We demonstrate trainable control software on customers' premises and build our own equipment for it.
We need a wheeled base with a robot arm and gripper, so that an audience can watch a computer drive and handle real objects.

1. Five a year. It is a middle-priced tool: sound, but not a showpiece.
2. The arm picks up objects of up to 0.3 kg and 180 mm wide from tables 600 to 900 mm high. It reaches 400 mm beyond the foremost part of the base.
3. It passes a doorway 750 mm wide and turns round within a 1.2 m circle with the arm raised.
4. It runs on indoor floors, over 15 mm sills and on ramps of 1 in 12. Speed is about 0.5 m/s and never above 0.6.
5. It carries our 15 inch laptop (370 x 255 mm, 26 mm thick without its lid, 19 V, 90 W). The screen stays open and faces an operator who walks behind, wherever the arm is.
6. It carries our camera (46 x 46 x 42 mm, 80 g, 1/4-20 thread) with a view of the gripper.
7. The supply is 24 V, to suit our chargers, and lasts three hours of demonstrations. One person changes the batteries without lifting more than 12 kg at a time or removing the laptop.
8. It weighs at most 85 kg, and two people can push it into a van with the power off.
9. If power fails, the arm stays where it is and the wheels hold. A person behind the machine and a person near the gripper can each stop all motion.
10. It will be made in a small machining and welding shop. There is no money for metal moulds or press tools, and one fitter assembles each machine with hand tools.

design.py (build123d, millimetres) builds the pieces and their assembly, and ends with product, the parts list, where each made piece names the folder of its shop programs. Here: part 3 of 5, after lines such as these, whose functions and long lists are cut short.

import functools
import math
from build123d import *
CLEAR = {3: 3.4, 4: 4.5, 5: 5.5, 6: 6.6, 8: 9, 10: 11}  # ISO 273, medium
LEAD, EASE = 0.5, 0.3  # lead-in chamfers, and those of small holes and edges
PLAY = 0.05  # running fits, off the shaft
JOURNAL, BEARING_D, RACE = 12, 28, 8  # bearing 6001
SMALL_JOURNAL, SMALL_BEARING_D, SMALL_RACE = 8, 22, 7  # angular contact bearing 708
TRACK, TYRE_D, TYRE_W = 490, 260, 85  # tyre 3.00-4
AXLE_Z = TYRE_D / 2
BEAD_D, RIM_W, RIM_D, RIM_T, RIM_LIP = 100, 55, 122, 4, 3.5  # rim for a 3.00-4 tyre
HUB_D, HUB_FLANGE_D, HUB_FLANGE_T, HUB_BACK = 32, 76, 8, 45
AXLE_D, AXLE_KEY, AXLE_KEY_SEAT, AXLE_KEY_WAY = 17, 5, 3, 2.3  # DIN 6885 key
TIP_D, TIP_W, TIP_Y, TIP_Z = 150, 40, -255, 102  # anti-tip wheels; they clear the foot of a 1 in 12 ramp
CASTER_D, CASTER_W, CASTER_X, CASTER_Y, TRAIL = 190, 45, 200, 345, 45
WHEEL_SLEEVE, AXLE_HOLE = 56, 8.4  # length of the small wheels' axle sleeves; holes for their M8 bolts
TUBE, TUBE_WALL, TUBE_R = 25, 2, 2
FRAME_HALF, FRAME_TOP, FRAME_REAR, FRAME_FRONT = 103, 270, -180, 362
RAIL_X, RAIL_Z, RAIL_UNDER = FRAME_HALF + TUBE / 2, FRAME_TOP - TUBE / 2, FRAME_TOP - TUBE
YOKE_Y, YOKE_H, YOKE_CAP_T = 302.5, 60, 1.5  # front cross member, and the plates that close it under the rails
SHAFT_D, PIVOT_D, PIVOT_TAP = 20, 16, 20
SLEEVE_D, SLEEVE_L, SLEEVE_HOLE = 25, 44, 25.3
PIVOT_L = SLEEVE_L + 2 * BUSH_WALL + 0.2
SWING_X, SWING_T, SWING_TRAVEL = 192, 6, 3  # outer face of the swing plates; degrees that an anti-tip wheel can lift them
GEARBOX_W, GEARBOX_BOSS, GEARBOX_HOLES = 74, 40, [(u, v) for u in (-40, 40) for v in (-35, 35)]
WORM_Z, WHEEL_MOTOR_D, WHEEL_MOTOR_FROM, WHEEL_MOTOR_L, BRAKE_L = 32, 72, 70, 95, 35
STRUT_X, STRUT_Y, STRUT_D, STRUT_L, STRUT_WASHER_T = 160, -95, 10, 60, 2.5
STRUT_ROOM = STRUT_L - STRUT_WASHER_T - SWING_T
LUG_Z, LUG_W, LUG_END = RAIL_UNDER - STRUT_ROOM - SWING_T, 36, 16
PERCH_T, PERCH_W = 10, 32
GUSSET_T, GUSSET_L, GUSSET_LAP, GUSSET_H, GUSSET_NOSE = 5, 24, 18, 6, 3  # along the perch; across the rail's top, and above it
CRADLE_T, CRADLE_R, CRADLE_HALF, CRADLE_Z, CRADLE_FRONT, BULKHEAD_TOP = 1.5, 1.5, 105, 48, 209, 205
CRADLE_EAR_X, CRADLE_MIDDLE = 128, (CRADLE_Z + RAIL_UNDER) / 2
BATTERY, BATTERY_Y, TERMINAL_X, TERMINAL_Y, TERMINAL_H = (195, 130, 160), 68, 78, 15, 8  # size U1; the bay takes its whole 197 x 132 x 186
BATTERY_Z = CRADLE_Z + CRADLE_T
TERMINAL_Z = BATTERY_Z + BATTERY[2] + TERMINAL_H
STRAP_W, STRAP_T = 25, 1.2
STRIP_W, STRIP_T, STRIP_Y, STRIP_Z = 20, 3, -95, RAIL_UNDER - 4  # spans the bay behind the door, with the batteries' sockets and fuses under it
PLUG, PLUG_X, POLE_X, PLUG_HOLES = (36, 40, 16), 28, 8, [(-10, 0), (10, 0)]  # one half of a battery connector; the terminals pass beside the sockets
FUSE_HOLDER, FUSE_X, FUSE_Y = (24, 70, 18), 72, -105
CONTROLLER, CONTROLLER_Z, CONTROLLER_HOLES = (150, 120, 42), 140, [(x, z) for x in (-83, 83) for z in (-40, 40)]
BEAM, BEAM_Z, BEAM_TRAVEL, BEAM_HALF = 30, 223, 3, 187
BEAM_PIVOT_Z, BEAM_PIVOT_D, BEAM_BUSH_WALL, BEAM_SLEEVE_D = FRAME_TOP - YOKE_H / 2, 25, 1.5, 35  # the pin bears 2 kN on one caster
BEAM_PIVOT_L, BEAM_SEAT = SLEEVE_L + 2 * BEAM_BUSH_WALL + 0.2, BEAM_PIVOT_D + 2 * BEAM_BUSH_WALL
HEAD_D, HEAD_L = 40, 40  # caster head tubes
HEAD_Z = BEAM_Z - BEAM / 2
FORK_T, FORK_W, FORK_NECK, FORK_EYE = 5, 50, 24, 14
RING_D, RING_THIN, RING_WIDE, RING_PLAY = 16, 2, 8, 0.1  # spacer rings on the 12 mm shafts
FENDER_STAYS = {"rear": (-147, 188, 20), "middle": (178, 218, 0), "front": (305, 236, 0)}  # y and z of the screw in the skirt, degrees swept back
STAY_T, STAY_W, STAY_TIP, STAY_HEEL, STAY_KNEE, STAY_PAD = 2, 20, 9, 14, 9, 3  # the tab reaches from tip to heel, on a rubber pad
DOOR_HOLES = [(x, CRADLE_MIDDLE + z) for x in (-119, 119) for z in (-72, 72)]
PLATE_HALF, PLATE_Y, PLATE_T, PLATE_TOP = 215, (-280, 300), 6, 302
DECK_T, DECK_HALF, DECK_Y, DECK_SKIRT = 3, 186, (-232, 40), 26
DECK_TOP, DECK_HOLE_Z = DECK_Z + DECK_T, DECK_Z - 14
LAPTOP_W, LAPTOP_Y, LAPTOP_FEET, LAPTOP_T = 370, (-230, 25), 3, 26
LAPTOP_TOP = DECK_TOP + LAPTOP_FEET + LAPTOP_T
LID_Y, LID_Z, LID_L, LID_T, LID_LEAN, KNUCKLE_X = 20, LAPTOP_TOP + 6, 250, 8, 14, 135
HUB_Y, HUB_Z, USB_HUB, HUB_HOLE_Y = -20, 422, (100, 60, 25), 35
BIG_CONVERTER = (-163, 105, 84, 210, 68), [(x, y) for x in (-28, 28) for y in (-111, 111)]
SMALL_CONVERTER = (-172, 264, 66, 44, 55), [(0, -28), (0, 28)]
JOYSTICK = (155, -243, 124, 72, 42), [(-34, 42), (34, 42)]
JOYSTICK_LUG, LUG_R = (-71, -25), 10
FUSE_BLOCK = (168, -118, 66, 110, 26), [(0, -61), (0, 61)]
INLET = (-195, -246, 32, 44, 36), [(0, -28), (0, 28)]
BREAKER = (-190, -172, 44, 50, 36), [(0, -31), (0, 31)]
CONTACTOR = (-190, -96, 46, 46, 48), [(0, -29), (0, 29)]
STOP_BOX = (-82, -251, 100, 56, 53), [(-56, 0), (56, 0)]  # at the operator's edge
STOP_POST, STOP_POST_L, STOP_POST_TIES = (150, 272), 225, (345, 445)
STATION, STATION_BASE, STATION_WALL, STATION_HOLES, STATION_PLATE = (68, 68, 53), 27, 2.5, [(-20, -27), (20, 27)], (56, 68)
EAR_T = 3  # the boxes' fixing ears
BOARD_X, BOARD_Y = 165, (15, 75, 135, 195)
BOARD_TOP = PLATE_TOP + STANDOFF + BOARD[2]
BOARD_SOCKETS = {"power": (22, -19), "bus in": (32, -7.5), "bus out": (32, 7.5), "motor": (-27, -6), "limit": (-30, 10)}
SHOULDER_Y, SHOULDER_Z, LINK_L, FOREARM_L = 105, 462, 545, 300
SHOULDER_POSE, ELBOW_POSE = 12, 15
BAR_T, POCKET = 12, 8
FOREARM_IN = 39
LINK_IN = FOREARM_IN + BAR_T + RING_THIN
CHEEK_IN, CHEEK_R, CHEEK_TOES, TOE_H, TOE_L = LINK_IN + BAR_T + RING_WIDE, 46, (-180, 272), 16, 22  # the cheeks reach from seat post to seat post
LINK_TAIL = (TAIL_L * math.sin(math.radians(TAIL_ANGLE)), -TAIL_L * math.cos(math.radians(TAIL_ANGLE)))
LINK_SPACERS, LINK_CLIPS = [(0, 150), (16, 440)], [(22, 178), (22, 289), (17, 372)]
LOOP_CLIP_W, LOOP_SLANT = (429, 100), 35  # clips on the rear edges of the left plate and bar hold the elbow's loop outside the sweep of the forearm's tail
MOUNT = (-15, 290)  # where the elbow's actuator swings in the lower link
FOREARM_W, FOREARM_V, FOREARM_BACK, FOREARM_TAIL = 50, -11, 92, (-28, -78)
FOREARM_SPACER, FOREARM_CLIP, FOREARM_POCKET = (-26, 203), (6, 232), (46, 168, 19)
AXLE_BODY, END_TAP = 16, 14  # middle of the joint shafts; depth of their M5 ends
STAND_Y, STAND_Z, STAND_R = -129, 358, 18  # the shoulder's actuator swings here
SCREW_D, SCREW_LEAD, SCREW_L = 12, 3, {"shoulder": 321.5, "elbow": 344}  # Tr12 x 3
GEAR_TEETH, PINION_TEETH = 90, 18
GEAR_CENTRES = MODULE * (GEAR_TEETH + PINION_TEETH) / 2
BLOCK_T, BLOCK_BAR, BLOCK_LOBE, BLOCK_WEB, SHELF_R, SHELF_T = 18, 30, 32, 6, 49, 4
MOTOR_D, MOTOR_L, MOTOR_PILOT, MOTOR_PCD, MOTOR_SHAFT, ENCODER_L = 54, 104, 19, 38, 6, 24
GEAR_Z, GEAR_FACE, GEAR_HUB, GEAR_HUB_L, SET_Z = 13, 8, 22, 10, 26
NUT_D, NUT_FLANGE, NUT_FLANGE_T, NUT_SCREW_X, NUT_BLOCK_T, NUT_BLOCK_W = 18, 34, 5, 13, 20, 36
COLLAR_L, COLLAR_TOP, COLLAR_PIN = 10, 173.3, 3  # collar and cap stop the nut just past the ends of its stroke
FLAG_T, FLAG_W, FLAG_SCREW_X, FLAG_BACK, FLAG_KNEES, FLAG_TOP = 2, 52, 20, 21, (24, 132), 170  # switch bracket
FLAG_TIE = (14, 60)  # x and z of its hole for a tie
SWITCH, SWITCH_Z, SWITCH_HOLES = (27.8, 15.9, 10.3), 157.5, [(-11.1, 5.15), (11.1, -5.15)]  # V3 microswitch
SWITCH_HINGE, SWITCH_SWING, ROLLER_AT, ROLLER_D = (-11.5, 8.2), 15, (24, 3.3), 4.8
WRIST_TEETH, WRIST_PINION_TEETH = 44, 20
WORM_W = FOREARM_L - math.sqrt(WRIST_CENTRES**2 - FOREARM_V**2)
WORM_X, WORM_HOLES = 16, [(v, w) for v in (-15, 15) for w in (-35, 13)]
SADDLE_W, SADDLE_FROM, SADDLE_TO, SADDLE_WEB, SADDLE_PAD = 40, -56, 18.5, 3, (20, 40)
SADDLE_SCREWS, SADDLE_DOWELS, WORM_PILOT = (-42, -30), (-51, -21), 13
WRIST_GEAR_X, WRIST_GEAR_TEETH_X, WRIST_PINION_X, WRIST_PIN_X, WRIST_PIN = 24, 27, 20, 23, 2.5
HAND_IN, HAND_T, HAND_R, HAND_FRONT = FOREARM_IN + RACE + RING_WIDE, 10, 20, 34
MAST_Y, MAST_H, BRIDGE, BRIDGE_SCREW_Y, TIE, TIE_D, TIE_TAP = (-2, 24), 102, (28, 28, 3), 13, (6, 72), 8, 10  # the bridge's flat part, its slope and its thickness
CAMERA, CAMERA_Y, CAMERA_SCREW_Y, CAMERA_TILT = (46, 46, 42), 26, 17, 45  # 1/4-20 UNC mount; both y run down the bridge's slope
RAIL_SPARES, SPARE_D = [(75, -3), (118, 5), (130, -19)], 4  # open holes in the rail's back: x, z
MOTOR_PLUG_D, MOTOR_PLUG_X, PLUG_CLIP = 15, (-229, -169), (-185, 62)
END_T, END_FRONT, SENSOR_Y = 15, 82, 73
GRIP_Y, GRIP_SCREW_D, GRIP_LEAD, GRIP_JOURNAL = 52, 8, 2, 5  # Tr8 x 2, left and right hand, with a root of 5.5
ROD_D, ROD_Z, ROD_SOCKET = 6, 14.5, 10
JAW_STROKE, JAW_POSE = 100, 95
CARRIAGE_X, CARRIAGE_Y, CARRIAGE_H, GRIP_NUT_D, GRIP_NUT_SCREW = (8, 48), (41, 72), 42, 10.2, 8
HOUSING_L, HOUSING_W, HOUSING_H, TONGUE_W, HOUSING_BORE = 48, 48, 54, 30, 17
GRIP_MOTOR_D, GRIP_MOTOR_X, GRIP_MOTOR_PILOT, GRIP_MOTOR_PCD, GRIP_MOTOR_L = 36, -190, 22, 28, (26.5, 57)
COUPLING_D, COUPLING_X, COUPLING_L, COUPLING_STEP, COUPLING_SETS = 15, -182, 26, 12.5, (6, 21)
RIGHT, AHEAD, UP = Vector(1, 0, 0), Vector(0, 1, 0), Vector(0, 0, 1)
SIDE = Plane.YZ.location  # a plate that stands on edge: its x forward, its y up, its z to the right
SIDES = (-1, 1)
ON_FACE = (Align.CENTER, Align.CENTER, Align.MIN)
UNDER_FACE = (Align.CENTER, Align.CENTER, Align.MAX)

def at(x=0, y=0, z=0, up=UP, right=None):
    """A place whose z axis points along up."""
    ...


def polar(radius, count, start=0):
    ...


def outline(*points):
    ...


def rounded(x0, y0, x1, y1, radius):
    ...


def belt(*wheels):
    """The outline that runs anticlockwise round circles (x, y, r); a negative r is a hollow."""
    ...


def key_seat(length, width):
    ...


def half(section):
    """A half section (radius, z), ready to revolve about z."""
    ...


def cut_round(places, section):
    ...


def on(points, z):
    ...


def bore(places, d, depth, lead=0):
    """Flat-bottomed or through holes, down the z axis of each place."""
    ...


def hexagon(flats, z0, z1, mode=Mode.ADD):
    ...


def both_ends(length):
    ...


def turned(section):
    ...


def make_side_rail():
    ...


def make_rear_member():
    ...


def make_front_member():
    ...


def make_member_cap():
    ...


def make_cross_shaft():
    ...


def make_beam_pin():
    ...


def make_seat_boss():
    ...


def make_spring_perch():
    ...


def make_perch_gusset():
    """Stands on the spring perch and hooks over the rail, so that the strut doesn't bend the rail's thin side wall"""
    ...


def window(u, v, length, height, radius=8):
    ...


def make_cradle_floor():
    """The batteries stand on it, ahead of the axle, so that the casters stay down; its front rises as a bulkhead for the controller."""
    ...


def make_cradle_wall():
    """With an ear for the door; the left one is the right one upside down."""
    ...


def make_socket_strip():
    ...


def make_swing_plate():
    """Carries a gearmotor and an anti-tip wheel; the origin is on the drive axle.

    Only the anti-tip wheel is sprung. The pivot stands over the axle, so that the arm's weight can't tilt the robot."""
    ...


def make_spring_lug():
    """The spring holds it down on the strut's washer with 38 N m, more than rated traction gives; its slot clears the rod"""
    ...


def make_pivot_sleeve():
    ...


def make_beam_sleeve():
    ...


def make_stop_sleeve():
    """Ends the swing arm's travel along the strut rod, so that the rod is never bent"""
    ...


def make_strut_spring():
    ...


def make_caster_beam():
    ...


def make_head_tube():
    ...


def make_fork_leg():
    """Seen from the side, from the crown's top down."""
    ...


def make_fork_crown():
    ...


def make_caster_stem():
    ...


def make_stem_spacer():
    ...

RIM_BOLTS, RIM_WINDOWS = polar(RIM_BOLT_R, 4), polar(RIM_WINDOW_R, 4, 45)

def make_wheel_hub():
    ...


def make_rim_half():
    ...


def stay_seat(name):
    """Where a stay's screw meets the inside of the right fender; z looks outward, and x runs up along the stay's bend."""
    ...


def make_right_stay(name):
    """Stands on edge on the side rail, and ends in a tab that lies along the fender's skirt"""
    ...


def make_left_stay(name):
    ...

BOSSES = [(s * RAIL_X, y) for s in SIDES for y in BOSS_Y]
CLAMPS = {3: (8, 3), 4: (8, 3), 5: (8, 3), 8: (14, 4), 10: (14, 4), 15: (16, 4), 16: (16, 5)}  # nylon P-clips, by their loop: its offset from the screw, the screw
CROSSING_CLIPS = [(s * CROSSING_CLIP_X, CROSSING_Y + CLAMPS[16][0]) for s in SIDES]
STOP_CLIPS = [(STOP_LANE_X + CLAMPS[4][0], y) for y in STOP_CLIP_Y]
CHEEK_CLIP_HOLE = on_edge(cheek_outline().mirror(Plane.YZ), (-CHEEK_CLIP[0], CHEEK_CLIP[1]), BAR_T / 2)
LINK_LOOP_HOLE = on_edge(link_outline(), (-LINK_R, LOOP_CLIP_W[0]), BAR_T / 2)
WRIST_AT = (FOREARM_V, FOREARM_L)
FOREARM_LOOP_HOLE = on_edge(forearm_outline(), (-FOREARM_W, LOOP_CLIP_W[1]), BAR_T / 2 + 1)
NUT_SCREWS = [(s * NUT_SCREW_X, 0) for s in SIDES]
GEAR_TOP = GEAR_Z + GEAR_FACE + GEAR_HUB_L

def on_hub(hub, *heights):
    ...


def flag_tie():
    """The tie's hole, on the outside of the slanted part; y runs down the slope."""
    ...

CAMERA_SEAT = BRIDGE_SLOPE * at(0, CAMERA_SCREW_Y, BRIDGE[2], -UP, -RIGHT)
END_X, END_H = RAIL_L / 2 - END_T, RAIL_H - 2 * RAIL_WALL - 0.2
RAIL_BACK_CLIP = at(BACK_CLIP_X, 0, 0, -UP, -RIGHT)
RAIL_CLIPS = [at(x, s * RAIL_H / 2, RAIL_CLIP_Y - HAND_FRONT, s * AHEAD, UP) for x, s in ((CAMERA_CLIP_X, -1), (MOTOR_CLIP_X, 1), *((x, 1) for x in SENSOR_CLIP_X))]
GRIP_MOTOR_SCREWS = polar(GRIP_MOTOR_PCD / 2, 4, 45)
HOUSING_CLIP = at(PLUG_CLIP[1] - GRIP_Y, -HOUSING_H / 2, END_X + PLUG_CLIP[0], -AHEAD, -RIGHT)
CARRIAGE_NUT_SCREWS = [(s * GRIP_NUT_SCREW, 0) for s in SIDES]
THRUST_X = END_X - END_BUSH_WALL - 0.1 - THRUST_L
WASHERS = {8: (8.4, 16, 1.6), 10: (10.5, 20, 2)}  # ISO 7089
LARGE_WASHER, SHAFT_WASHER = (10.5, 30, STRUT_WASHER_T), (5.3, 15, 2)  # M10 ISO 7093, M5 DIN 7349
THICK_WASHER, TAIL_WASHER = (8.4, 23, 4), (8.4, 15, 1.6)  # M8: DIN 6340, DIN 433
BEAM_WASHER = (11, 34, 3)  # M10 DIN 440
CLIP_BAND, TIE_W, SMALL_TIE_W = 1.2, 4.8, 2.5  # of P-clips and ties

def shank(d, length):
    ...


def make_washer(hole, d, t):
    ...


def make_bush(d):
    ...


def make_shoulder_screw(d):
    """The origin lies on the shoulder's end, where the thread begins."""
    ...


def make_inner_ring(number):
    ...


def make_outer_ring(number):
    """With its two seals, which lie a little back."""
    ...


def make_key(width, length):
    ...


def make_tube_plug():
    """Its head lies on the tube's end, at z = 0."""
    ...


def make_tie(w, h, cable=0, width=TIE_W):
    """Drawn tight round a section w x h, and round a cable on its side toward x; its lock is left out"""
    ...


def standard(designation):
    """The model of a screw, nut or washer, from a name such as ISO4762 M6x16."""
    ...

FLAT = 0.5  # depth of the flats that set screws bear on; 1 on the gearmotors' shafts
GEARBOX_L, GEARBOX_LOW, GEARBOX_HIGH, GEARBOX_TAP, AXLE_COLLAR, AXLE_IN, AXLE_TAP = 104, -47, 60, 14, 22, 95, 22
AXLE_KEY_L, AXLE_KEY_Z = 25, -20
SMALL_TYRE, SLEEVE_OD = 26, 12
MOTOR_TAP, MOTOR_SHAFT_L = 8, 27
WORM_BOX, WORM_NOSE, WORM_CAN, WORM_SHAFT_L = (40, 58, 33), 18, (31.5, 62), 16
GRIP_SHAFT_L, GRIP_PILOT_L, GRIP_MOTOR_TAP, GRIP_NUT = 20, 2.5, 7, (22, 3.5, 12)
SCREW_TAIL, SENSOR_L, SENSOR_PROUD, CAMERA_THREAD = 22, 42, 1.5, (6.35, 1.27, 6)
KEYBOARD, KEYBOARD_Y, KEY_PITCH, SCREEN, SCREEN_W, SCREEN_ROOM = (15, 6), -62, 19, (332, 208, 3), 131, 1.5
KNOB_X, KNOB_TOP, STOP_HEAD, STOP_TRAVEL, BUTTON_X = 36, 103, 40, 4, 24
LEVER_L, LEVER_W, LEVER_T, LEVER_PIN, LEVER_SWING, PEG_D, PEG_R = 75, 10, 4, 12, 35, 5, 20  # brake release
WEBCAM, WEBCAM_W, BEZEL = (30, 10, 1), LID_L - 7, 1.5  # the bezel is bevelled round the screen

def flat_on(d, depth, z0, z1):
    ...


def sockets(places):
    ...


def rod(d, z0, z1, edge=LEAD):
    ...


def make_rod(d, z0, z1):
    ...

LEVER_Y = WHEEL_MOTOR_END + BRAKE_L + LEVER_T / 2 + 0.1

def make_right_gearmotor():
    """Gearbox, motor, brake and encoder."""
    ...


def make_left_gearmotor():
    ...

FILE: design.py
def make_brake_lever():
    """Stands out under the fender's edge."""
    with BuildPart() as part:
        with BuildSketch():
            Circle(LEVER_PIN - 1)
            Rectangle(LEVER_L, LEVER_W, align=(Align.MIN, Align.CENTER))
            with Locations((LEVER_L, 0)):
                Circle(LEVER_W)
            Circle(LEVER_PIN / 2, mode=Mode.SUBTRACT)
        extrude(amount=LEVER_T / 2, both=True)
    return part.part


AXLE_END = RIM_T / 2
AXLE_KEY_PLACE = at(AXLE_D / 2 - AXLE_KEY_SEAT, 0, AXLE_KEY_Z, RIGHT, UP)


@functools.cache
def make_axle():
    with BuildPart() as part:
        revolve(half([(0, -AXLE_IN), (AXLE_COLLAR / 2, -AXLE_IN), (AXLE_COLLAR / 2, -HUB_BACK), (AXLE_D / 2, -HUB_BACK), (AXLE_D / 2, AXLE_END, -LEAD), (0, AXLE_END)]), Axis.Z)
        extrude(AXLE_KEY_PLACE * key_seat(AXLE_KEY_L, AXLE_KEY), AXLE_KEY, mode=Mode.SUBTRACT)
        bore([at(z=AXLE_END)], 8, AXLE_TAP)
    return part.part


def mirrored(side):
    return [*side, *((r, -z, *edge) for r, z, *edge in side[::-1])]


def make_drive_tyre():
    crown = TYRE_D / 2
    with BuildPart() as part:
        revolve(half(mirrored([(BEAD_D / 2, -RIM_W / 2), (RIM_D / 2 + 1, -RIM_W / 2), (RIM_D / 2 + 9, -TYRE_W / 2, 20), (crown, -TYRE_W / 2, 34)])), Axis.Z)
        for z in (-18, -6, 6, 18):  # ribbed tread
            cut_round([at(z=z)], [(crown - 4, -1), (crown + 1, -2), (crown + 1, 2), (crown - 4, 1)])
    return part.part


def make_small_tyre(d, w):
    return turned(mirrored([(d / 2 - SMALL_TYRE, 4 - w / 2), (d / 2 - SMALL_TYRE + 4, -w / 2, 4), (d / 2, -w / 2, 0.4 * w)]))


def make_small_hub(d, w):
    rim, nave = d / 2 - SMALL_TYRE, WHEEL_SLEEVE / 2 - 4
    with BuildPart() as part:
        revolve(half(mirrored([(SLEEVE_OD / 2 + PLAY, -nave), (16, -nave, 2), (18, -5, 3), (rim - 6, -5, 3), (rim - 4, 4 - w / 2), (rim, 4 - w / 2)])), Axis.Z)
        bore(on(polar((rim + 12) / 2, 5), 6), (rim - 24) * 0.55, 12)
    return part.part


def make_wheel_sleeve():
    nave = WHEEL_SLEEVE / 2 - 4 + PLAY
    return turned(mirrored([(4.05, -WHEEL_SLEEVE / 2), (SLEEVE_OD / 2, -WHEEL_SLEEVE / 2), (SLEEVE_OD / 2, -nave)]))


BATTERY_POSTS = [at(s * TERMINAL_X, BATTERY[1] / 2 - TERMINAL_Y, BATTERY[2] + TERMINAL_H) for s in SIDES]
BATTERY_TAP, TERMINAL_D, LUG_T, LUG_L, LUG_BARREL = 12, 16, 1, 26, 6.7
HANDLE_WELL, HANDLE = (110, 44, 12), (12, 6)


def make_battery():
    with BuildPart() as part:
        Box(*BATTERY, align=ON_FACE)
        fillet(part.edges().filter_by(Axis.Z), 5)
        extrude(Pos(0, 0, BATTERY[2]) * window(0, 0, *HANDLE_WELL[:2]), -HANDLE_WELL[2], mode=Mode.SUBTRACT)
        with Locations((0, 0, BATTERY[2])):
            Box(HANDLE_WELL[0], *HANDLE, align=UNDER_FACE)  # the handle by which it is drawn out
        with Locations(BATTERY_POSTS):
            Cylinder(TERMINAL_D / 2, TERMINAL_H, align=UNDER_FACE)
        bore(BATTERY_POSTS, 6, BATTERY_TAP)
    return part.part


def make_fuse_holder():
    with BuildPart() as part:
        Box(*FUSE_HOLDER, align=UNDER_FACE)
        fillet(part.edges().filter_by(Axis.Y), 4)
    return part.part


def make_terminal_boot():
    """Is pushed over post, bolt and ring terminal; the origin is on the post's top."""
    wall, skirt, room, hood, stretch = 1.2, 6, LUG_BARREL + 0.3, 5, 0.6
    with BuildPart() as part:
        extrude(Pos(0, 0, -skirt) * belt((0, 0, TERMINAL_D / 2 + wall), (LUG_L - hood, 0, hood + wall)), skirt + room + wall)
        bore([at(z=room)], TERMINAL_D - stretch, skirt + room)
        with Locations((0, 0, -skirt)):
            Box(2 * LUG_L, 2 * hood, skirt + room, align=(Align.MIN, Align.CENTER, Align.MIN), mode=Mode.SUBTRACT)
    return part.part


def make_ring_lug():
    with BuildPart() as part:
        extrude(belt((0, 0, 6), (14, 0, 2.5)), LUG_T)
        add(at(0, 0, LUG_BARREL / 2, RIGHT) * make_rod(LUG_BARREL, 12, LUG_L))
        bore([at(z=LUG_T)], 6.4, LUG_T)
    return part.part


def make_strap():
    y, low, high = BATTERY[1], -CRADLE_T, BATTERY[2]
    with BuildPart() as part:
        with BuildSketch(Plane.YZ):
            add(rounded(-y - STRAP_T, low - STRAP_T, y + STRAP_T, high + STRAP_T, STRAP_T))
            add(outline((-y, low), (y, low), (y, high), (-y, high)), mode=Mode.SUBTRACT)
        extrude(amount=STRAP_W / 2, both=True)
        with Locations(at(0, -y, high / 2, -AHEAD, RIGHT)):
            Box(STRAP_W + 8, 40, 10, align=ON_FACE)  # cam buckle, behind the door
    return part.part


def eared_box(size, holes, places, radius=3):
    """A bought box by its overall size, on fixing ears, with a socket at each place; its own terminals and fuses are left out"""
    xs, ys = zip((0, 0), *holes)
    with BuildPart() as part:
        Box(*size, align=ON_FACE)
        fillet(part.edges().filter_by(Axis.Z), radius)
        extrude(rounded(min(xs) - 6, min(ys) - 6, max(xs) + 6, max(ys) + 6, 3), EAR_T)
        bore(on(holes, EAR_T), CLEAR[4], EAR_T)
        sockets(places)
    return part.part


# where the leads plug in, from each box's middle
PORTS = {
    "big converter": (BIG_CONVERTER, [(22, -85), (-10, -85), (22, 85)]),
    "small converter": (SMALL_CONVERTER, [(18, 0), (-12, 0)]),
    "joystick": (JOYSTICK, [(-46, 20)]),
    "fuse block": (FUSE_BLOCK, [(-22, -45), (-22, -30), (-22, -15), (4, -45), (4, -30), *((x, y) for y in (20, 44) for x in (-22, -2, 22))]),
    "inlet": (INLET, [(-8, 14), (8, 2), (8, -14)]),
    "breaker": (BREAKER, [(12, 17), (-13, -14), (-13, 17), (12, -14)]),
    "contactor": (CONTACTOR, [(-13, -8), (12, -8), (0, 12)]),
}
STOP_PORTS = [(x, STOP_BOX[0][3] / 2, 40) for x in (-40, -24, 18)]
CONTROLLER_PORTS = [(x, CONTROLLER[1] / 2, CONTROLLER[2] / 2) for x in (66, -66, -48, -32, -16, 32)]


def plate_box(name, radius=3):
    ((_, _, *size), holes), ports = PORTS[name]
    return eared_box(size, holes, on(ports, size[2]), radius)


def make_controller():
    return eared_box(CONTROLLER, CONTROLLER_HOLES, [at(*p, AHEAD, RIGHT) for p in CONTROLLER_PORTS])


def make_converter(name):
    _, _, width, length, height = PORTS[name][0][0]
    with BuildPart() as part:
        add(plate_box(name))
        with Locations([(s * width / 2, 0, z) for s in SIDES for z in range(14, height - 6, 10)]):
            Box(4, length - 10, 4, mode=Mode.SUBTRACT)  # cooling ribs
    return part.part


def make_joystick():
    height = JOYSTICK[0][4]
    with BuildPart() as part:
        add(plate_box("joystick", 16))
        add(Pos(KNOB_X, 0, height) * turned([(0, 0), (22, 0), (20, 6, 4), (5, 20), (0, 20)]))  # gaiter
        with Locations([(-14 - 16 * k, -12, height) for k in range(3)]):
            Cylinder(5, 3)  # keys
        extrude(belt((*JOYSTICK_LUG, LUG_R), (JOYSTICK_LUG[0] + 2 * LUG_R, JOYSTICK_LUG[1] + LUG_R, LUG_R)), EAR_T)
        bore(on([JOYSTICK_LUG], EAR_T), CLEAR[8], EAR_T)
    return part.part


def make_joystick_knob():
    foot = JOYSTICK[0][4] + 20
    return turned([(0, foot), (4, foot), (4, foot + 8), (8, foot + 8), (15, KNOB_TOP, 9), (0, KNOB_TOP)])


def make_inlet():
    _, _, _, length, height = INLET[0]
    with BuildPart() as part:
        add(plate_box("inlet"))
        bore([at(0, -length / 2, height - 14, -AHEAD)], 19, 12)  # XLR, three poles
    return part.part


def make_breaker():
    _, _, width, _, height = BREAKER[0]
    with BuildPart() as part:
        add(plate_box("breaker"))
        extrude(at(-width / 2, 0, height / 2, -RIGHT, AHEAD) * window(0, 0, 28, 14, 2), 3)
    return part.part


def make_stop_box():
    (_, _, *size), holes = STOP_BOX
    with BuildPart() as part:
        add(eared_box(size, holes, [at(*p, AHEAD, RIGHT) for p in STOP_PORTS], 6))
        bore([at(-BUTTON_X, 0, size[2])], 22, 20)
    return part.part


def make_start_button():
    return turned([(0, 0), (14, 0), (14, 8, -1), (11, 8), (11, 6), (0, 6)])


def make_stop_button():
    r = 11 - PLAY
    return turned([(0, STOP_TRAVEL - 20), (r, STOP_TRAVEL - 20), (r, 14), (STOP_HEAD / 2, 14), (STOP_HEAD / 2, 28, 9), (0, 28)])


GLAND, GLAND_D, GLAND_L = at(0, -STATION[1] / 2, STATION_BASE / 2, -AHEAD, RIGHT), 24, 22  # M20


def station_section(less=0):
    return window(0, 0, STATION[0] - 2 * less, STATION[1] - 2 * less, 5 - less / 2)


def make_station_base():
    """Is screwed down from inside; the lead leaves through a gland."""
    with BuildPart() as part:
        extrude(station_section(), STATION_BASE)
        extrude(Pos(0, 0, STATION_WALL) * station_section(STATION_WALL), STATION_BASE, mode=Mode.SUBTRACT)
        bore(on(STATION_HOLES, STATION_WALL), CLEAR[4], STATION_WALL)
        add(GLAND * turned([(0, 0), (GLAND_D / 2, 0), (GLAND_D / 2, GLAND_L, 7), (0, GLAND_L)]))
    return part.part


def make_station_lid():
    """Its contact block and its four captive screws are left out"""
    with BuildPart() as part:
        extrude(Pos(0, 0, STATION_BASE) * station_section(), STATION[2] - STATION_BASE)
        fillet(part.edges().group_by(Axis.Z)[-1], 2)
        bore([at(z=STATION[2])], 22, 20)
    return part.part


def plug_half(holes):
    """One half of a battery's connector, which hangs under z = 0; its hood and contacts are left out"""
    with BuildPart() as part:
        Box(*PLUG, align=UNDER_FACE)
        chamfer(part.edges().filter_by(Axis.Z), 1)
        if holes:
            bore(on(holes, 0), CLEAR[3], PLUG[2])
    return part.part


def make_battery_socket():
    return plug_half(PLUG_HOLES)


def make_battery_plug():
    return plug_half(None)


LINK_PLUG, LINK_PLUG_AT, LINK_PITCH = (4.1, 8.2, 8), (0.5, 0, 0.8), 2.5  # JST XH, three poles


def make_limit_link():
    """Stands in the limit socket of the wrist's board, which has no switch, and joins its poles 2 and 3"""
    with BuildPart() as part:
        with Locations(LINK_PLUG_AT):
            Box(*LINK_PLUG, align=ON_FACE)
        with GridLocations(0, LINK_PITCH, 1, 3):
            Box(1, 1, LINK_PLUG[2] - 1, align=ON_FACE, mode=Mode.SUBTRACT)
    return part.part


def make_motor_plug():
    """Both halves, with the ring that locks them; it lies along z."""
    (start, end), r = MOTOR_PLUG_X, MOTOR_PLUG_D / 2
    return turned([(0, start), (r - 3, start), (r, start + 8), (r, start + 22), (r - 1, start + 22), (r - 1, start + 24), (r, start + 24), (r, end - 8), (r - 3, end), (0, end)])


HUB_PORTS = [*(at(s * USB_HUB[0] / 2, z, USB_HUB[2] / 2, s * RIGHT) for s, z in ((-1, -18), (1, -12), (-1, 18))), *(at(y, -USB_HUB[1] / 2, USB_HUB[2] / 2, -AHEAD) for y in (42, 22))]
HUB_HOLES = [(s * HUB_HOLE_Y, DECK_HOLE_Z - HUB_Z) for s in SIDES]


def make_hub():
    with BuildPart() as part:
        Box(*USB_HUB, align=ON_FACE)
        fillet(part.edges().filter_by(Axis.Z), 4)
        sockets(HUB_PORTS)
        bore(on(HUB_HOLES, USB_HUB[2]), CLEAR[4], USB_HUB[2])
    return part.part

KEY_FIELD = [count * KEY_PITCH + 2 for count in KEYBOARD]
KNUCKLE_L, KNUCKLE_R, LID_PIN = 36, 4.5, 4


def knuckles(radius, length, y, z, mode=Mode.ADD):
    with Locations([at(s * KNUCKLE_X, y, z, RIGHT) for s in SIDES]):
        Cylinder(radius, length, mode=mode)


def make_laptop():
    with BuildPart() as part:
        extrude(Pos(0, 0, LAPTOP_TOP) * rounded(-LAPTOP_W / 2, LAPTOP_Y[0], LAPTOP_W / 2, LAPTOP_Y[1], 10), -LAPTOP_T)
        chamfer(part.edges().group_by(Axis.Z)[-1], 1)
        with Locations([(s * 150, y, DECK_TOP) for s in SIDES for y in (LAPTOP_Y[0] + 45, LAPTOP_Y[1] - 30)]):
            Cylinder(8, LAPTOP_FEET, align=ON_FACE)
        with Locations((0, KEYBOARD_Y, LAPTOP_TOP)):
            Box(*KEY_FIELD, 3, align=UNDER_FACE, mode=Mode.SUBTRACT)
        extrude(Pos(0, 0, LAPTOP_TOP) * window(-10, LAPTOP_Y[0] + 55, 90, 60, 4), -0.6, mode=Mode.SUBTRACT)  # touch pad
        with Locations([(s * KNUCKLE_X, LID_Y, LID_Z) for s in SIDES]):
            Box(KNUCKLE_L, KNUCKLE_R, 2 * KNUCKLE_R, align=UNDER_FACE)
        knuckles(KNUCKLE_R, KNUCKLE_L, LID_Y, LID_Z)
        knuckles(LID_PIN / 2 + PLAY, KNUCKLE_L, LID_Y, LID_Z, Mode.SUBTRACT)
    return part.part


def make_keyboard():
    with BuildPart() as part:
        Box(*KEY_FIELD, 1, align=ON_FACE)
        with GridLocations(KEY_PITCH, KEY_PITCH, *KEYBOARD):
            Box(KEY_PITCH - 2, KEY_PITCH - 2, 3, align=ON_FACE)
    return part.part


LID_FACE = at(0, -LID_T / 2, SCREEN_W, -AHEAD, RIGHT)


def make_lid():
    """Upright on its hinge line, with the screen toward -y."""
    with BuildPart() as part:
        extrude(Plane.XZ * outline((-LAPTOP_W / 2, 0), (LAPTOP_W / 2, 0), (LAPTOP_W / 2, LID_L, 10), (-LAPTOP_W / 2, LID_L, 10)), LID_T / 2, both=True)
        with Locations(at(up=RIGHT)):
            Cylinder(LID_T / 2, LAPTOP_W)
        knuckles(KNUCKLE_R + 1, KNUCKLE_L + 4 * PLAY, 0, 0, Mode.SUBTRACT)
        knuckles(LID_PIN / 2, KNUCKLE_L + 2, 0, 0)
        with Locations(LID_FACE):
            Box(SCREEN[0] + 2 * SCREEN_ROOM, SCREEN[1] + 2 * SCREEN_ROOM, SCREEN[2], align=UNDER_FACE, mode=Mode.SUBTRACT)
        mouth = [edge for edge in part.edges(Select.LAST) if abs(edge.center().Y + LID_T / 2) < PLAY]
        chamfer(mouth, BEZEL)
        extrude(LID_FACE * window(0, WEBCAM_W - SCREEN_W, *WEBCAM[:2]), -WEBCAM[2], mode=Mode.SUBTRACT)
        with Locations([at(s * 150, -LID_T / 2, LID_L - 8, -AHEAD) for s in SIDES]):
            Cylinder(3, LID_Z - LAPTOP_TOP - LID_T / 2, align=ON_FACE)  # bumpers
    return part.part


def make_webcam():
    with BuildPart() as part:
        extrude(window(0, 0, *WEBCAM[:2]), WEBCAM[2], both=True)
        bore([at(8, 0, WEBCAM[2])], 6, 2 * WEBCAM[2])
        extrude(window(-6, 0, 9, 3), WEBCAM[2], both=True, mode=Mode.SUBTRACT)
    return part.part


def make_screen():
    with BuildPart() as part:
        Box(*SCREEN, align=UNDER_FACE)
    return part.part


MOTOR_THREADS = on(polar(MOTOR_PCD / 2, 4), 0)


def make_screw_motor():
    r, cap = MOTOR_D / 2, -MOTOR_L - ENCODER_L
    with BuildPart() as part:
        revolve(half([(0, cap), (r - 9, cap, 2), (r - 9, -MOTOR_L), (r, -MOTOR_L, 2), (r, 0, -1), (MOTOR_PILOT / 2, 0), (MOTOR_PILOT / 2, 2), (0, 2)]), Axis.Z)
        bore([at(z=2)], MOTOR_SHAFT + 2 * PLAY, 22 + PLAY)
        bore(MOTOR_THREADS, 4, MOTOR_TAP)
    return part.part


def make_motor_shaft(d, length, flat):
    with BuildPart() as part:
        revolve(half(rod(d, -20, length)), Axis.Z)
        flat_on(d, flat, 4, length)
    return part.part


def make_worm_shaft():
    with BuildPart() as part:
        revolve(half(rod(SMALL_JOURNAL, -20, WORM_SHAFT_L)), Axis.Z)
        bore(on_hub(SMALL_JOURNAL, WRIST_PIN_X - WORM_X), WRIST_PIN, SMALL_JOURNAL)
    return part.part


def make_lead_screw(length):
    """Tr12 x 3, bought with its journal, flat, cross hole, M8 tail and M5 end; the thread is drawn plain"""
    r = SMALL_JOURNAL / 2
    with BuildPart() as part:
        revolve(half([(0, -SCREW_TAIL), (r, -SCREW_TAIL, -0.8), (r, GEAR_TOP), (SCREW_D / 2, GEAR_TOP), (SCREW_D / 2, length, -1), (0, length)]), Axis.Z)
        flat_on(SMALL_JOURNAL, FLAT, SET_Z - 4, SET_Z + 4)
        bore(on_hub(SCREW_D, COLLAR_TOP - COLLAR_L / 2), COLLAR_PIN, SCREW_D)
        bore([at(z=length)], 5, END_TAP)
    return part.part


def flange_nut(screw, d, length, flange, flange_t, holes, size):
    r = screw / 2 + PLAY
    with BuildPart() as part:
        revolve(half([(r, -length), (d / 2, -length, -LEAD), (d / 2, 0), (flange / 2, 0), (flange / 2, flange_t), (r, flange_t)]), Axis.Z)
        bore(on(holes, flange_t), CLEAR[size], flange_t)
    return part.part


def make_lead_nut():
    return flange_nut(SCREW_D, NUT_D, NUT_BLOCK_T, NUT_FLANGE, NUT_FLANGE_T, NUT_SCREWS, 4)


def make_grip_nut():
    flange, flange_t, length = GRIP_NUT
    return flange_nut(GRIP_SCREW_D, GRIP_NUT_D, length, flange, flange_t, CARRIAGE_NUT_SCREWS, 3)


def make_grip_screw():
    """Tr8 x 2, left and right hand from the middle; z runs to the right, and the thread is drawn plain"""
    r, j, start, step = GRIP_SCREW_D / 2, GRIP_JOURNAL / 2 - 0.015, COUPLING_X + COUPLING_STEP, COUPLING_X + COUPLING_L
    with BuildPart() as part:
        revolve(half([(0, start), (j, start, -LEAD), (j, step), (r, step), (r, THRUST_X), (j, THRUST_X), (j, END_X + ROD_SOCKET, -LEAD), (0, END_X + ROD_SOCKET)]), Axis.Z)
        flat_on(GRIP_JOURNAL, FLAT, start, step - 1)
    return part.part


SWITCH_TAB = 8


def make_switch():
    (length, height, t), (hx, hy) = SWITCH, SWITCH_HINGE
    with BuildPart() as part:
        extrude(rounded(-length / 2, -height / 2, length / 2, height / 2, 1), t)
        with Locations([(hx, hy, z) for z in (1.2, t - 1.2)]):
            Box(3, 2, 2.4)
        with Locations([(length / 2 + SWITCH_TAB / 2, y, t / 2) for y in (4.5, -1.5)]):
            Box(SWITCH_TAB, 0.5, 4.8)
        with Locations((-9, -height / 2 - SWITCH_TAB / 2, t / 2)):
            Box(0.5, SWITCH_TAB, 4.8)
        bore([at(hx, hy, t - 1)], 1.6, t - 2)
        bore(on(SWITCH_HOLES, t), 3.1, t)
    return part.part


def make_switch_lever():
    with BuildPart() as part:
        with Locations(Location((*SWITCH_HINGE, SWITCH[2] / 2), (0, 0, SWITCH_SWING))):
            Cylinder(0.7, SWITCH[2] - 2.2)
            with Locations((0, 0.4, 0)):
                Box(ROLLER_AT[0] + 2, 0.6, 4.4, align=(Align.MIN, Align.MIN, Align.CENTER))
            with Locations((*ROLLER_AT, 0)):
                Cylinder(ROLLER_D / 2, 4)
    return part.part


WORM_TAIL = WORM_NOSE - WORM_BOX[1] - WORM_CAN[1]


def make_worm_motor():
    width, length, depth = WORM_BOX
    with BuildPart() as part:
        extrude(rounded(-width / 2, WORM_NOSE - length, width / 2, WORM_NOSE, 3), -depth)
        add(at(0, 0, -depth / 2, AHEAD) * make_rod(WORM_CAN[0], WORM_TAIL, WORM_NOSE - length + 1))
        add(make_rod(WORM_PILOT, -1, SADDLE_WEB))
        bore([at(z=SADDLE_WEB)], SMALL_JOURNAL + 2 * PLAY, 20 + SADDLE_WEB + PLAY)
        bore(on(WORM_HOLES, 0), 4, MOTOR_TAP)
    return part.part


def make_grip_motor():
    r, (gearhead, can) = GRIP_MOTOR_D / 2, GRIP_MOTOR_L
    end = -gearhead - can
    with BuildPart() as part:
        revolve(half([(0, end), (r - 0.1, end, 2), (r - 0.1, -gearhead), (r, -gearhead), (r, 0, -LEAD), (GRIP_MOTOR_PILOT / 2, 0), (GRIP_MOTOR_PILOT / 2, GRIP_PILOT_L), (0, GRIP_PILOT_L)]), Axis.Z)
        bore([at(z=GRIP_PILOT_L)], SMALL_JOURNAL + 2 * PLAY, 20 + GRIP_PILOT_L + PLAY)
        bore(on(GRIP_MOTOR_SCREWS, 0), 3, GRIP_MOTOR_TAP)
    return part.part


def make_camera():
    """The origin is the mouth of its thread, with the body on the side of -z."""
    w, length, h = CAMERA
    middle = CAMERA_Y - CAMERA_SCREW_Y
    with BuildPart() as part:
        with Locations((0, middle, 0)):
            Box(w, length, h, align=UNDER_FACE)
        fillet(part.edges().filter_by(Axis.Y), 12)
        add(at(0, middle + length / 2, -h / 2, AHEAD) * turned([(0, 0), (13, 0), (13, 9, -1), (9, 9), (8, 6), (0, 6)]))  # lens
        bore([at()], CAMERA_THREAD[0], CAMERA_THREAD[2])
    return part.part


CAMERA_SCREW_L = BRIDGE[2] + CAMERA_THREAD[2] - 1


def make_camera_screw():
    with BuildPart() as part:
        revolve(half([*shank(CAMERA_THREAD[0], CAMERA_SCREW_L), (5.5, 0), (5.5, 3.3, 2.5), (0, 3.3)]), Axis.Z)
        hexagon(4, 1.2, 3.3, Mode.SUBTRACT)
    return part.part


# ================================================================ places
FLOOR = Location()
LINK = Pos(0, SHOULDER_Y, SHOULDER_Z) * Rot(-SHOULDER_POSE, 0, 0)
FOREARM = LINK * Pos(0, 0, LINK_L) * Rot(-ELBOW_POSE, 0, 0)
HAND = FOREARM * Pos(0, *WRIST_AT) * Rot(SHOULDER_POSE + ELBOW_POSE, 0, 0)
LID = Pos(0, LID_Y, LID_Z) * Rot(-LID_LEAN, 0, 0)
SADDLE = FOREARM * Pos(WORM_X, 0, WORM_W) * SIDE
SLIDE = HAND * at(0, GRIP_Y, 0, RIGHT, AHEAD)
RAIL = HAND * at(0, HAND_FRONT, 0, AHEAD, RIGHT)
HUB = at(-DECK_HALF, HUB_Y, HUB_Z, -RIGHT, -AHEAD)
CONTROL = at(0, CRADLE_FRONT, CONTROLLER_Z, AHEAD, -RIGHT)
FLIP = Rot(180, 0, 0)
COPIES, BOUGHT = {}, {}  # by piece: the body and place of each copy; the name of a standard part


def spot(frame, x=0, y=0, z=0):
    return (frame * Pos(x, y, z)).position


def heading(frame, way):
    return spot(frame, *way) - frame.position


def xyz(vector):
    return [round(value, 4) for value in vector]


def flanks(frame, x, *points, facing=1):
    """Places on the left and on the right, whose z axes point outward, or inward."""
    return [frame * at(s * x, y, z, facing * s * RIGHT, AHEAD) for s in SIDES for y, z in points or [(0, 0)]]


def plate_at(frame, s, x):
    """A side plate with its outer face at x and its worked face inward."""
    return frame * at(s * x, 0, 0, -s * RIGHT, -s * AHEAD)


def within(frames, *places):
    return [frame * place for frame in frames for place in places]


def up(frames, *heights):
    return within(frames, *(Pos(0, 0, z) for z in heights))


def actuator(pivot, nut, right):
    return Plane(origin=pivot, x_dir=right, z_dir=nut - pivot).location, (nut - pivot).length


DRIVES = {"shoulder": actuator(Vector(0, STAND_Y, STAND_Z), spot(LINK, 0, *LINK_TAIL), -RIGHT),
          "elbow": actuator(spot(LINK, 0, *MOUNT), spot(FOREARM, 0, *FOREARM_TAIL), RIGHT)}
BLOCKS = {name: frame for name, (frame, _) in DRIVES.items()}
NUTS = {name: frame * Pos(0, 0, reach) for name, (frame, reach) in DRIVES.items()}


def per_drive(body, *places, frames=BLOCKS):
    return {f"{name} {body}": within([frame], *places) for name, frame in frames.items()}


def per_screw(*heights):
    """Places above each lead screw's far end."""
    return {f"{name} screw": up([frame], *(SCREW_L[name] + z for z in heights)) for name, frame in BLOCKS.items()}


def meshed(teeth, wheel_teeth, bearing, near):
    """The turn of a pinion that lies at this bearing from a wheel with a tooth on its x axis; near is where its set screw or pin should point."""
    turn = bearing + 180 + 180 / teeth + bearing * wheel_teeth / teeth
    return Rot(0, 0, near + (turn - near) % (360 / teeth))


PINION = Pos(0, GEAR_CENTRES, 0) * meshed(PINION_TEETH, GEAR_TEETH, 90, 0)
SWITCH_PLACE = at(0, FLAG_BACK, SWITCH_Z, -AHEAD, RIGHT)
WRIST = HAND * SIDE
WORM_AXIS = spot(WRIST.inverse() * SADDLE)
WRIST_PINION_PLACE = WRIST * Pos(WORM_AXIS.X, WORM_AXIS.Y, 0) * meshed(WRIST_PINION_TEETH, WRIST_TEETH, math.degrees(math.atan2(WORM_AXIS.Y, WORM_AXIS.X)), -30)
WHEELS = flanks(FLOOR, TRACK / 2, (0, AXLE_Z))
TIPS = flanks(FLOOR, SWING_X + WHEEL_SLEEVE / 2, (TIP_Y, TIP_Z))
CASTERS = flanks(FLOOR, CASTER_X, (CASTER_Y - TRAIL, CASTER_D / 2))
HEADS = [at(s * CASTER_X, CASTER_Y, HEAD_Z) for s in SIDES]
STRUTS = [at(s * STRUT_X, STRUT_Y, LUG_Z, UP, s * RIGHT) for s in SIDES]
SWING_PIVOTS, BEAM_PIVOT = flanks(FLOOR, SWING_X - SLEEVE_L / 2, (0, RAIL_Z)), [at(0, CASTER_Y, BEAM_PIVOT_Z, AHEAD)]
GEARMOTORS = [Pos(s * (SWING_X - SWING_T), 0, AXLE_Z) for s in SIDES]
LEVERS = [GEARMOTORS[k] * at(-s * GEARBOX_W / 2, LEVER_Y, WORM_Z, -s * AHEAD, s * RIGHT) for k, s in enumerate(SIDES)]
BATTERIES = [at(0, BATTERY_Y + s * BATTERY[1] / 2, BATTERY_Z, UP, -s * RIGHT) for s in SIDES]
TERMINALS = [at(s * TERMINAL_X, BATTERY_Y + k * TERMINAL_Y, TERMINAL_Z, UP, -AHEAD if k < 0 else -s * RIGHT) for s in SIDES for k in SIDES]
BATTERY_SOCKETS, FUSES = (on([(s * x, y) for s in SIDES], STRIP_Z) for x, y in ((PLUG_X, STRIP_Y), (FUSE_X, FUSE_Y)))
CARRIAGES = flanks(HAND, JAW_POSE + CARRIAGE_X[0], (GRIP_Y, 0), facing=-1)
HOUSING, END_BLOCK = flanks(HAND, END_X, (GRIP_Y, 0), facing=-1)
SENSOR = HAND * at(END_X, SENSOR_Y, 0, RIGHT)
BRIDGE_PLACE = HAND * Pos(0, MAST_Y[0], MAST_H)
CAMERA_PLACE = BRIDGE_PLACE * CAMERA_SEAT
UNDER_PLATE = PLATE_TOP - PLATE_T
HEAD_BEARINGS = within(HEADS, at(z=RACE, up=-UP), at(z=HEAD_L - RACE))
SCREW_BEARINGS = both_ends(BLOCK_T - 2 * SMALL_RACE)
JOINT_ENDS = {"lower link": flanks(LINK, CHEEK_IN + RACE), "forearm": flanks(FOREARM, LINK_IN + RACE), "hand": flanks(HAND, HAND_IN + HAND_T)}
JOINT_BEARINGS = [flanks(frame, x + RACE, facing=-1) for frame, x in ((LINK, CHEEK_IN), (FOREARM, LINK_IN), (HAND, FOREARM_IN))]
LINK_CLIP_PLACES = flanks(LINK, LINK_IN, *LINK_CLIPS, facing=-1)
THREE_CLIPS, TWO_CLIPS = LINK_CLIP_PLACES[:4], LINK_CLIP_PLACES[4:]  # by the cables that they hold
CROSSING_CLIP_PLACES = [at(x, y, PLATE_TOP, UP, -AHEAD) for x, y in CROSSING_CLIPS]
STOP_BUTTON = at(STOP_BOX[0][0] - BUTTON_X, STOP_BOX[0][1], PLATE_TOP + STOP_BOX[0][4])
FOREARM_CLIP_PLACE = FOREARM * at(-FOREARM_IN, *FOREARM_CLIP, RIGHT, -AHEAD)
LOOP_CLIPS = [plate_at(frame, -1, x + BAR_T) * hole * Rot(0, 0, s * (90 + LOOP_SLANT))
              for s, frame, x, hole in ((-1, LINK, LINK_IN, LINK_LOOP_HOLE), (1, FOREARM, FOREARM_IN, FOREARM_LOOP_HOLE))]
CHEEK_CLIP_PLACE = plate_at(FLOOR, 1, CHEEK_IN + BAR_T) * CHEEK_CLIP_HOLE * Rot(0, 0, -90)
BACK_CLIP, (CAMERA_CLIP, MOTOR_CLIP, *SENSOR_CLIPS), PLUG_CLIP_PLACE = RAIL * RAIL_BACK_CLIP, within([RAIL], *RAIL_CLIPS), HOUSING * HOUSING_CLIP
MOTOR_PLUG = HAND * at(0, PLUG_CLIP[1] - CLAMPS[MOTOR_PLUG_D][0], -HOUSING_H / 2 - MOTOR_PLUG_D / 2 - CLIP_BAND - PLAY, RIGHT)
FLAG_BAR = FLAG_W / 2 - FLAG_TIE[0] - SPARE_D / 2 + LEAD  # between the switch bracket's hole and its edge
FLAG_TIE_PLACE = BLOCKS["shoulder"] * flag_tie() * at(FLAG_W / 2 - FLAG_TIE[0] - FLAG_BAR / 2, 0, -FLAG_T / 2, -AHEAD, UP)
STOP_CLIP_PLACES = [at(x, y, PLATE_TOP, UP, -RIGHT) for x, y in STOP_CLIPS]
STATION_PLACE = at(*STOP_POST, PLATE_TOP + STOP_POST_L + PLATE_T)
FRONT_STOP_BUTTON = STATION_PLACE * Pos(0, 0, STATION[2])
WRIST_GUARD = FOREARM * Pos(WRIST_GEAR_X, 0, 0) * SIDE
LIMIT_LINK = at(BOARD_X + BOARD_SOCKETS["limit"][0], BOARD_Y[2] + BOARD_SOCKETS["limit"][1], BOARD_TOP)


def box_place(box):
    return at(*box[0][:2], PLATE_TOP)


def from_below(points, z):
    return [at(x, y, z, -UP) for x, y in points]


def stay_seats(z, way=UP):
    """Places on the axes of the stays' screws, z outside the fender's inner face: the left ones, then the right ones."""
    seats = [Plane(stay_seat(name) * at(z=z, up=way)) for name in FENDER_STAYS]
    return [at(s * p.origin.X, p.origin.Y, p.origin.Z, (s * p.z_dir.X, p.z_dir.Y, p.z_dir.Z)) for s in SIDES for p in seats]


def copies(name, piece, places):
    """Sets a piece on its places, which are listed by body; a standard part is given by its name."""
    if isinstance(piece, str):
        BOUGHT[name], piece = {"bought": piece}, standard(piece)
    COPIES[name] = [(body.format(side="left" if p.position.X < 0 else "right"), p) for body, listed in places.items() for p in listed]
    return [place * piece for _, place in COPIES[name]]


if __name__ == "__main__":
    assembly = Compound(children=[
        *copies("Cradle floor", make_cradle_floor(), {"base": [FLOOR]}),  # Cradle floor
        *copies("Cradle wall", make_cradle_wall(), {"base": [at(0, 0, CRADLE_MIDDLE, s * UP, s * RIGHT) for s in SIDES]}),  # Cradle wall
        *copies("Side rail", make_side_rail(), {"base": [at(s * RAIL_X, FRAME_FRONT, RAIL_Z, -AHEAD, RIGHT) for s in SIDES]}),  # Side rail
        *copies("Rear member", make_rear_member(), {"base": [at(-FRAME_HALF, FRAME_REAR + TUBE / 2, RAIL_Z, RIGHT, AHEAD)]}),  # Rear member
        *copies("Front member", make_front_member(), {"base": [at(-FRAME_HALF, YOKE_Y, FRAME_TOP - YOKE_H / 2, RIGHT, AHEAD)]}),  # Front member
        *copies("Cross shaft", make_cross_shaft(), {"base": [at(0, 0, RAIL_Z, RIGHT)]}),  # Cross shaft
        *copies("Beam pin", make_beam_pin(), {"base": up(BEAM_PIVOT, -BEAM_PIVOT_L / 2)}),  # Beam pin
        *copies("Seat boss", make_seat_boss(), {"base": on(BOSSES, FRAME_TOP)}),  # Seat boss
        *copies("Member cap", make_member_cap(), {"base": [at(s * FRAME_HALF, YOKE_Y, RAIL_UNDER - (YOKE_H - TUBE) / 2, s * RIGHT, AHEAD) for s in SIDES]}),  # Member cap
        *copies("Tube plug", make_tube_plug(), {"base": [at(s * RAIL_X, FRAME_FRONT, RAIL_Z, AHEAD, RIGHT) for s in SIDES]}),  # Tube plug
        *copies("Spring perch", make_spring_perch(), {"base": up(STRUTS, RAIL_UNDER - LUG_Z)}),  # Spring perch
        *copies("Perch gusset", make_perch_gusset(), {"base": [at(s * (FRAME_HALF + TUBE), STRUT_Y + s * GUSSET_T / 2, RAIL_UNDER + PERCH_T, -s * AHEAD, s * RIGHT) for s in SIDES]}),  # Perch gusset
        *copies("Door nut", "CLINCH M5", {"base": [at(x, FRAME_REAR + CRADLE_T, z, AHEAD) for x, z in DOOR_HOLES]}),  # Door nut
        *copies("Controller nut", "CLINCH M4", {"base": within([CONTROL], *from_below(CONTROLLER_HOLES, -CRADLE_T))}),  # Controller nut
        *copies("Socket strip", make_socket_strip(), {"base": [at(0, STRIP_Y, STRIP_Z)]}),  # Socket strip
        *copies("Left rear stay", make_left_stay("rear"), {"base": [FLOOR]}),  # Left rear stay
        *copies("Left middle stay", make_left_stay("middle"), {"base": [FLOOR]}),  # Left middle stay
        *copies("Left front stay", make_left_stay("front"), {"base": [FLOOR]}),  # Left front stay
        *copies("Right rear stay", make_right_stay("rear"), {"base": [FLOOR]}),  # Right rear stay
        *copies("Right middle stay", make_right_stay("middle"), {"base": [FLOOR]}),  # Right middle stay
        *copies("Right front stay", make_right_stay("front"), {"base": [FLOOR]}),  # Right front stay
        *copies("Stay nut", "CLINCH M4", {"base": stay_seats(-STAY_PAD - STAY_T, -UP)}),  # Stay nut

        *copies("Swing plate", make_swing_plate(), {"{side} swing arm": [Pos(x, 0, AXLE_Z) * SIDE for x in (-SWING_X, SWING_X - SWING_T)]}),  # Swing plate
        *copies("Spring lug", make_spring_lug(), {"{side} swing arm": STRUTS}),  # Spring lug
        *copies("Pivot sleeve", make_pivot_sleeve(), {"{side} swing arm": up(SWING_PIVOTS, -SLEEVE_L / 2)}),  # Pivot sleeve
        *copies("Pivot bush", make_bush(PIVOT_D), {"{side} swing arm": within(SWING_PIVOTS, *both_ends(SLEEVE_L))}),  # Pivot bush
        *copies("Pivot washer", make_washer(*THICK_WASHER), {"base": up(SWING_PIVOTS, PIVOT_L / 2)}),  # Pivot washer
        *copies("Pivot bolt", "ISO4017 M8x20", {"base": up(SWING_PIVOTS, PIVOT_L / 2 + THICK_WASHER[2])}),  # Pivot bolt
        *copies("Strut spring", make_strut_spring(), {"base": up(STRUTS, SWING_T)}),  # Strut spring
        *copies("Strut washer", make_washer(*LARGE_WASHER), {"base": up(STRUTS, -STRUT_WASHER_T)}),  # Strut washer
        *copies("Stop sleeve", make_stop_sleeve(), {"base": within(STRUTS, at(z=SWING_T + STRUT_ROOM, up=-UP))}),  # Stop sleeve
        *copies("Strut rod", make_shoulder_screw(STRUT_D), {"base": within(STRUTS, at(z=RAIL_UNDER - LUG_Z, up=-UP))}),  # Strut rod
        *copies("Left gearmotor", make_left_gearmotor(), {"left swing arm": GEARMOTORS[:1]}),  # Left gearmotor
        *copies("Right gearmotor", make_right_gearmotor(), {"right swing arm": GEARMOTORS[1:]}),  # Right gearmotor
        *copies("Left gearmotor shaft", make_axle(), {"left wheel": WHEELS[:1]}),  # Left gearmotor shaft
        *copies("Right gearmotor shaft", make_axle(), {"right wheel": WHEELS[1:]}),  # Right gearmotor shaft
        *copies("Left gearmotor lever", make_brake_lever(), {"left brake lever": LEVERS[:1]}),  # Left gearmotor lever
        *copies("Right gearmotor lever", make_brake_lever(), {"right brake lever": LEVERS[1:]}),  # Right gearmotor lever
        *copies("Gearmotor screw", "ISO4762 M6x16", {"{side} swing arm": within(flanks(FLOOR, SWING_X, (0, AXLE_Z)), *on(GEARBOX_HOLES, 0))}),  # Gearmotor screw
        *copies("Anti-tip sleeve", make_wheel_sleeve(), {"{side} swing arm": TIPS}),  # Anti-tip sleeve
        *copies("Anti-tip hub", make_small_hub(TIP_D, TIP_W), {"{side} anti-tip wheel": TIPS}),  # Anti-tip hub
        *copies("Anti-tip tyre", make_small_tyre(TIP_D, TIP_W), {"{side} anti-tip wheel": TIPS}),  # Anti-tip tyre
        *copies("Anti-tip bolt", "ISO4017 M8x75", {"{side} swing arm": up(TIPS, WHEEL_SLEEVE / 2)}),  # Anti-tip bolt
        *copies("Anti-tip nut", "ISO10511 M8", {"{side} swing arm": within(TIPS, at(z=-WHEEL_SLEEVE / 2 - SWING_T, up=-UP))}),  # Anti-tip nut

        *copies("Axle key", make_key(AXLE_KEY, AXLE_KEY_L), {"{side} wheel": within(WHEELS, AXLE_KEY_PLACE)}),  # Axle key
        *copies("Wheel hub", make_wheel_hub(), {"{side} wheel": WHEELS}),  # Wheel hub
        *copies("Rim half", make_rim_half(), {"{side} wheel": within(WHEELS, FLIP, FLOOR)}),  # Rim half
        *copies("Drive tyre", make_drive_tyre(), {"{side} wheel": WHEELS}),  # Drive tyre
        *copies("Rim bolt", "ISO4762 M6x16", {"{side} wheel": within(WHEELS, *on(RIM_BOLTS, RIM_T))}),  # Rim bolt
        *copies("Axle washer", make_washer(*THICK_WASHER), {"{side} wheel": up(WHEELS, RIM_T)}),  # Axle washer
        *copies("Axle bolt", "ISO4017 M8x25", {"{side} wheel": up(WHEELS, RIM_T + THICK_WASHER[2])}),  # Axle bolt

        *copies("Caster beam", make_caster_beam(), {"caster beam": [at(0, CASTER_Y, BEAM_Z, RIGHT, AHEAD)]}),  # Caster beam
        *copies("Beam sleeve", make_beam_sleeve(), {"caster beam": up(BEAM_PIVOT, -SLEEVE_L / 2)}),  # Beam sleeve
        *copies("Beam bush", make_bush(BEAM_PIVOT_D), {"caster beam": within(BEAM_PIVOT, *both_ends(SLEEVE_L))}),  # Beam bush
        *copies("Beam washer", make_washer(*BEAM_WASHER), {"base": up(BEAM_PIVOT, BEAM_PIVOT_L / 2)}),  # Beam washer
        *copies("Beam bolt", "ISO4017 M10x25", {"base": up(BEAM_PIVOT, BEAM_PIVOT_L / 2 + BEAM_WASHER[2])}),  # Beam bolt
        *copies("Head tube", make_head_tube(), {"caster beam": HEADS}),  # Head tube
        *copies("Caster bearing", make_outer_ring(6001), {"caster beam": HEAD_BEARINGS}),  # Caster bearing
        *copies("Caster bearing race", make_inner_ring(6001), {"{side} fork": HEAD_BEARINGS}),  # Caster bearing race
        *copies("Stem spacer", make_stem_spacer(), {"{side} fork": up(HEADS, RACE)}),  # Stem spacer
        *copies("Fork crown", make_fork_crown(), {"{side} fork": up(HEADS, -RING_WIDE - FORK_T)}),  # Fork crown
        *copies("Fork leg", make_fork_leg(), {"{side} fork": within(HEADS, *(Pos(x, 0, -RING_WIDE) * SIDE for x in (-WHEEL_SLEEVE / 2 - FORK_T, WHEEL_SLEEVE / 2)))}),  # Fork leg

        *copies("Caster stem", make_caster_stem(), {"{side} fork": up(HEADS, -RING_WIDE - FORK_T)}),  # Caster stem
        *copies("Stem washer", "ISO7089 M10", {"{side} fork": up(HEADS, HEAD_L)}),  # Stem washer
        *copies("Stem nut", "ISO10511 M10", {"{side} fork": up(HEADS, HEAD_L + WASHERS[10][2])}),  # Stem nut
        *copies("Caster sleeve", make_wheel_sleeve(), {"{side} fork": CASTERS}),  # Caster sleeve
        *copies("Caster hub", make_small_hub(CASTER_D, CASTER_W), {"{side} caster wheel": CASTERS}),  # Caster hub
        *copies("Caster tyre", make_small_tyre(CASTER_D, CASTER_W), {"{side} caster wheel": CASTERS}),  # Caster tyre
        *copies("Caster bolt", "ISO4017 M8x80", {"{side} fork": up(CASTERS, WHEEL_SLEEVE / 2 + FORK_T)}),  # Caster bolt
        *copies("Caster nut", "ISO10511 M8", {"{side} fork": within(CASTERS, at(z=-WHEEL_SLEEVE / 2 - FORK_T, up=-UP))}),  # Caster nut

        *copies("Drive controller", make_controller(), {"base": [CONTROL]}),  # Drive controller
        *copies("Controller screw", "ISO4762 M4x8", {"base": within([CONTROL], *on(CONTROLLER_HOLES, EAR_T))}),  # Controller screw
        *copies("Battery", make_battery(), {"base": BATTERIES}),  # Battery
        *copies("Battery socket", make_battery_socket(), {"base": BATTERY_SOCKETS}),  # Battery socket
        *copies("Socket screw", "ISO4762 M3x20", {"base": within(BATTERY_SOCKETS, *from_below(PLUG_HOLES, -PLUG[2]))}),  # Socket screw
        *copies("Battery plug", make_battery_plug(), {"base": within(BATTERY_SOCKETS, Pos(0, -PLUG[1], 0))}),  # Battery plug
        *copies("Battery fuse", make_fuse_holder(), {"base": FUSES}),  # Battery fuse
        *copies("Fuse tie", make_tie(FUSE_HOLDER[0], FUSE_HOLDER[2] + STRIP_T), {"base": within(FUSES, at(0, STRIP_Y - FUSE_Y, (STRIP_T - FUSE_HOLDER[2]) / 2, AHEAD, RIGHT))}),  # Fuse tie
        *copies("Ring terminal", make_ring_lug(), {"base": TERMINALS}),  # Ring terminal
        *copies("Terminal bolt", "ISO4017 M6x10", {"base": up(TERMINALS, LUG_T)}),  # Terminal bolt
        *copies("Terminal boot", make_terminal_boot(), {"base": TERMINALS}),  # Terminal boot
        *copies("Battery strap", make_strap(), {"base": [at(0, BATTERY_Y, BATTERY_Z)]}),  # Battery strap
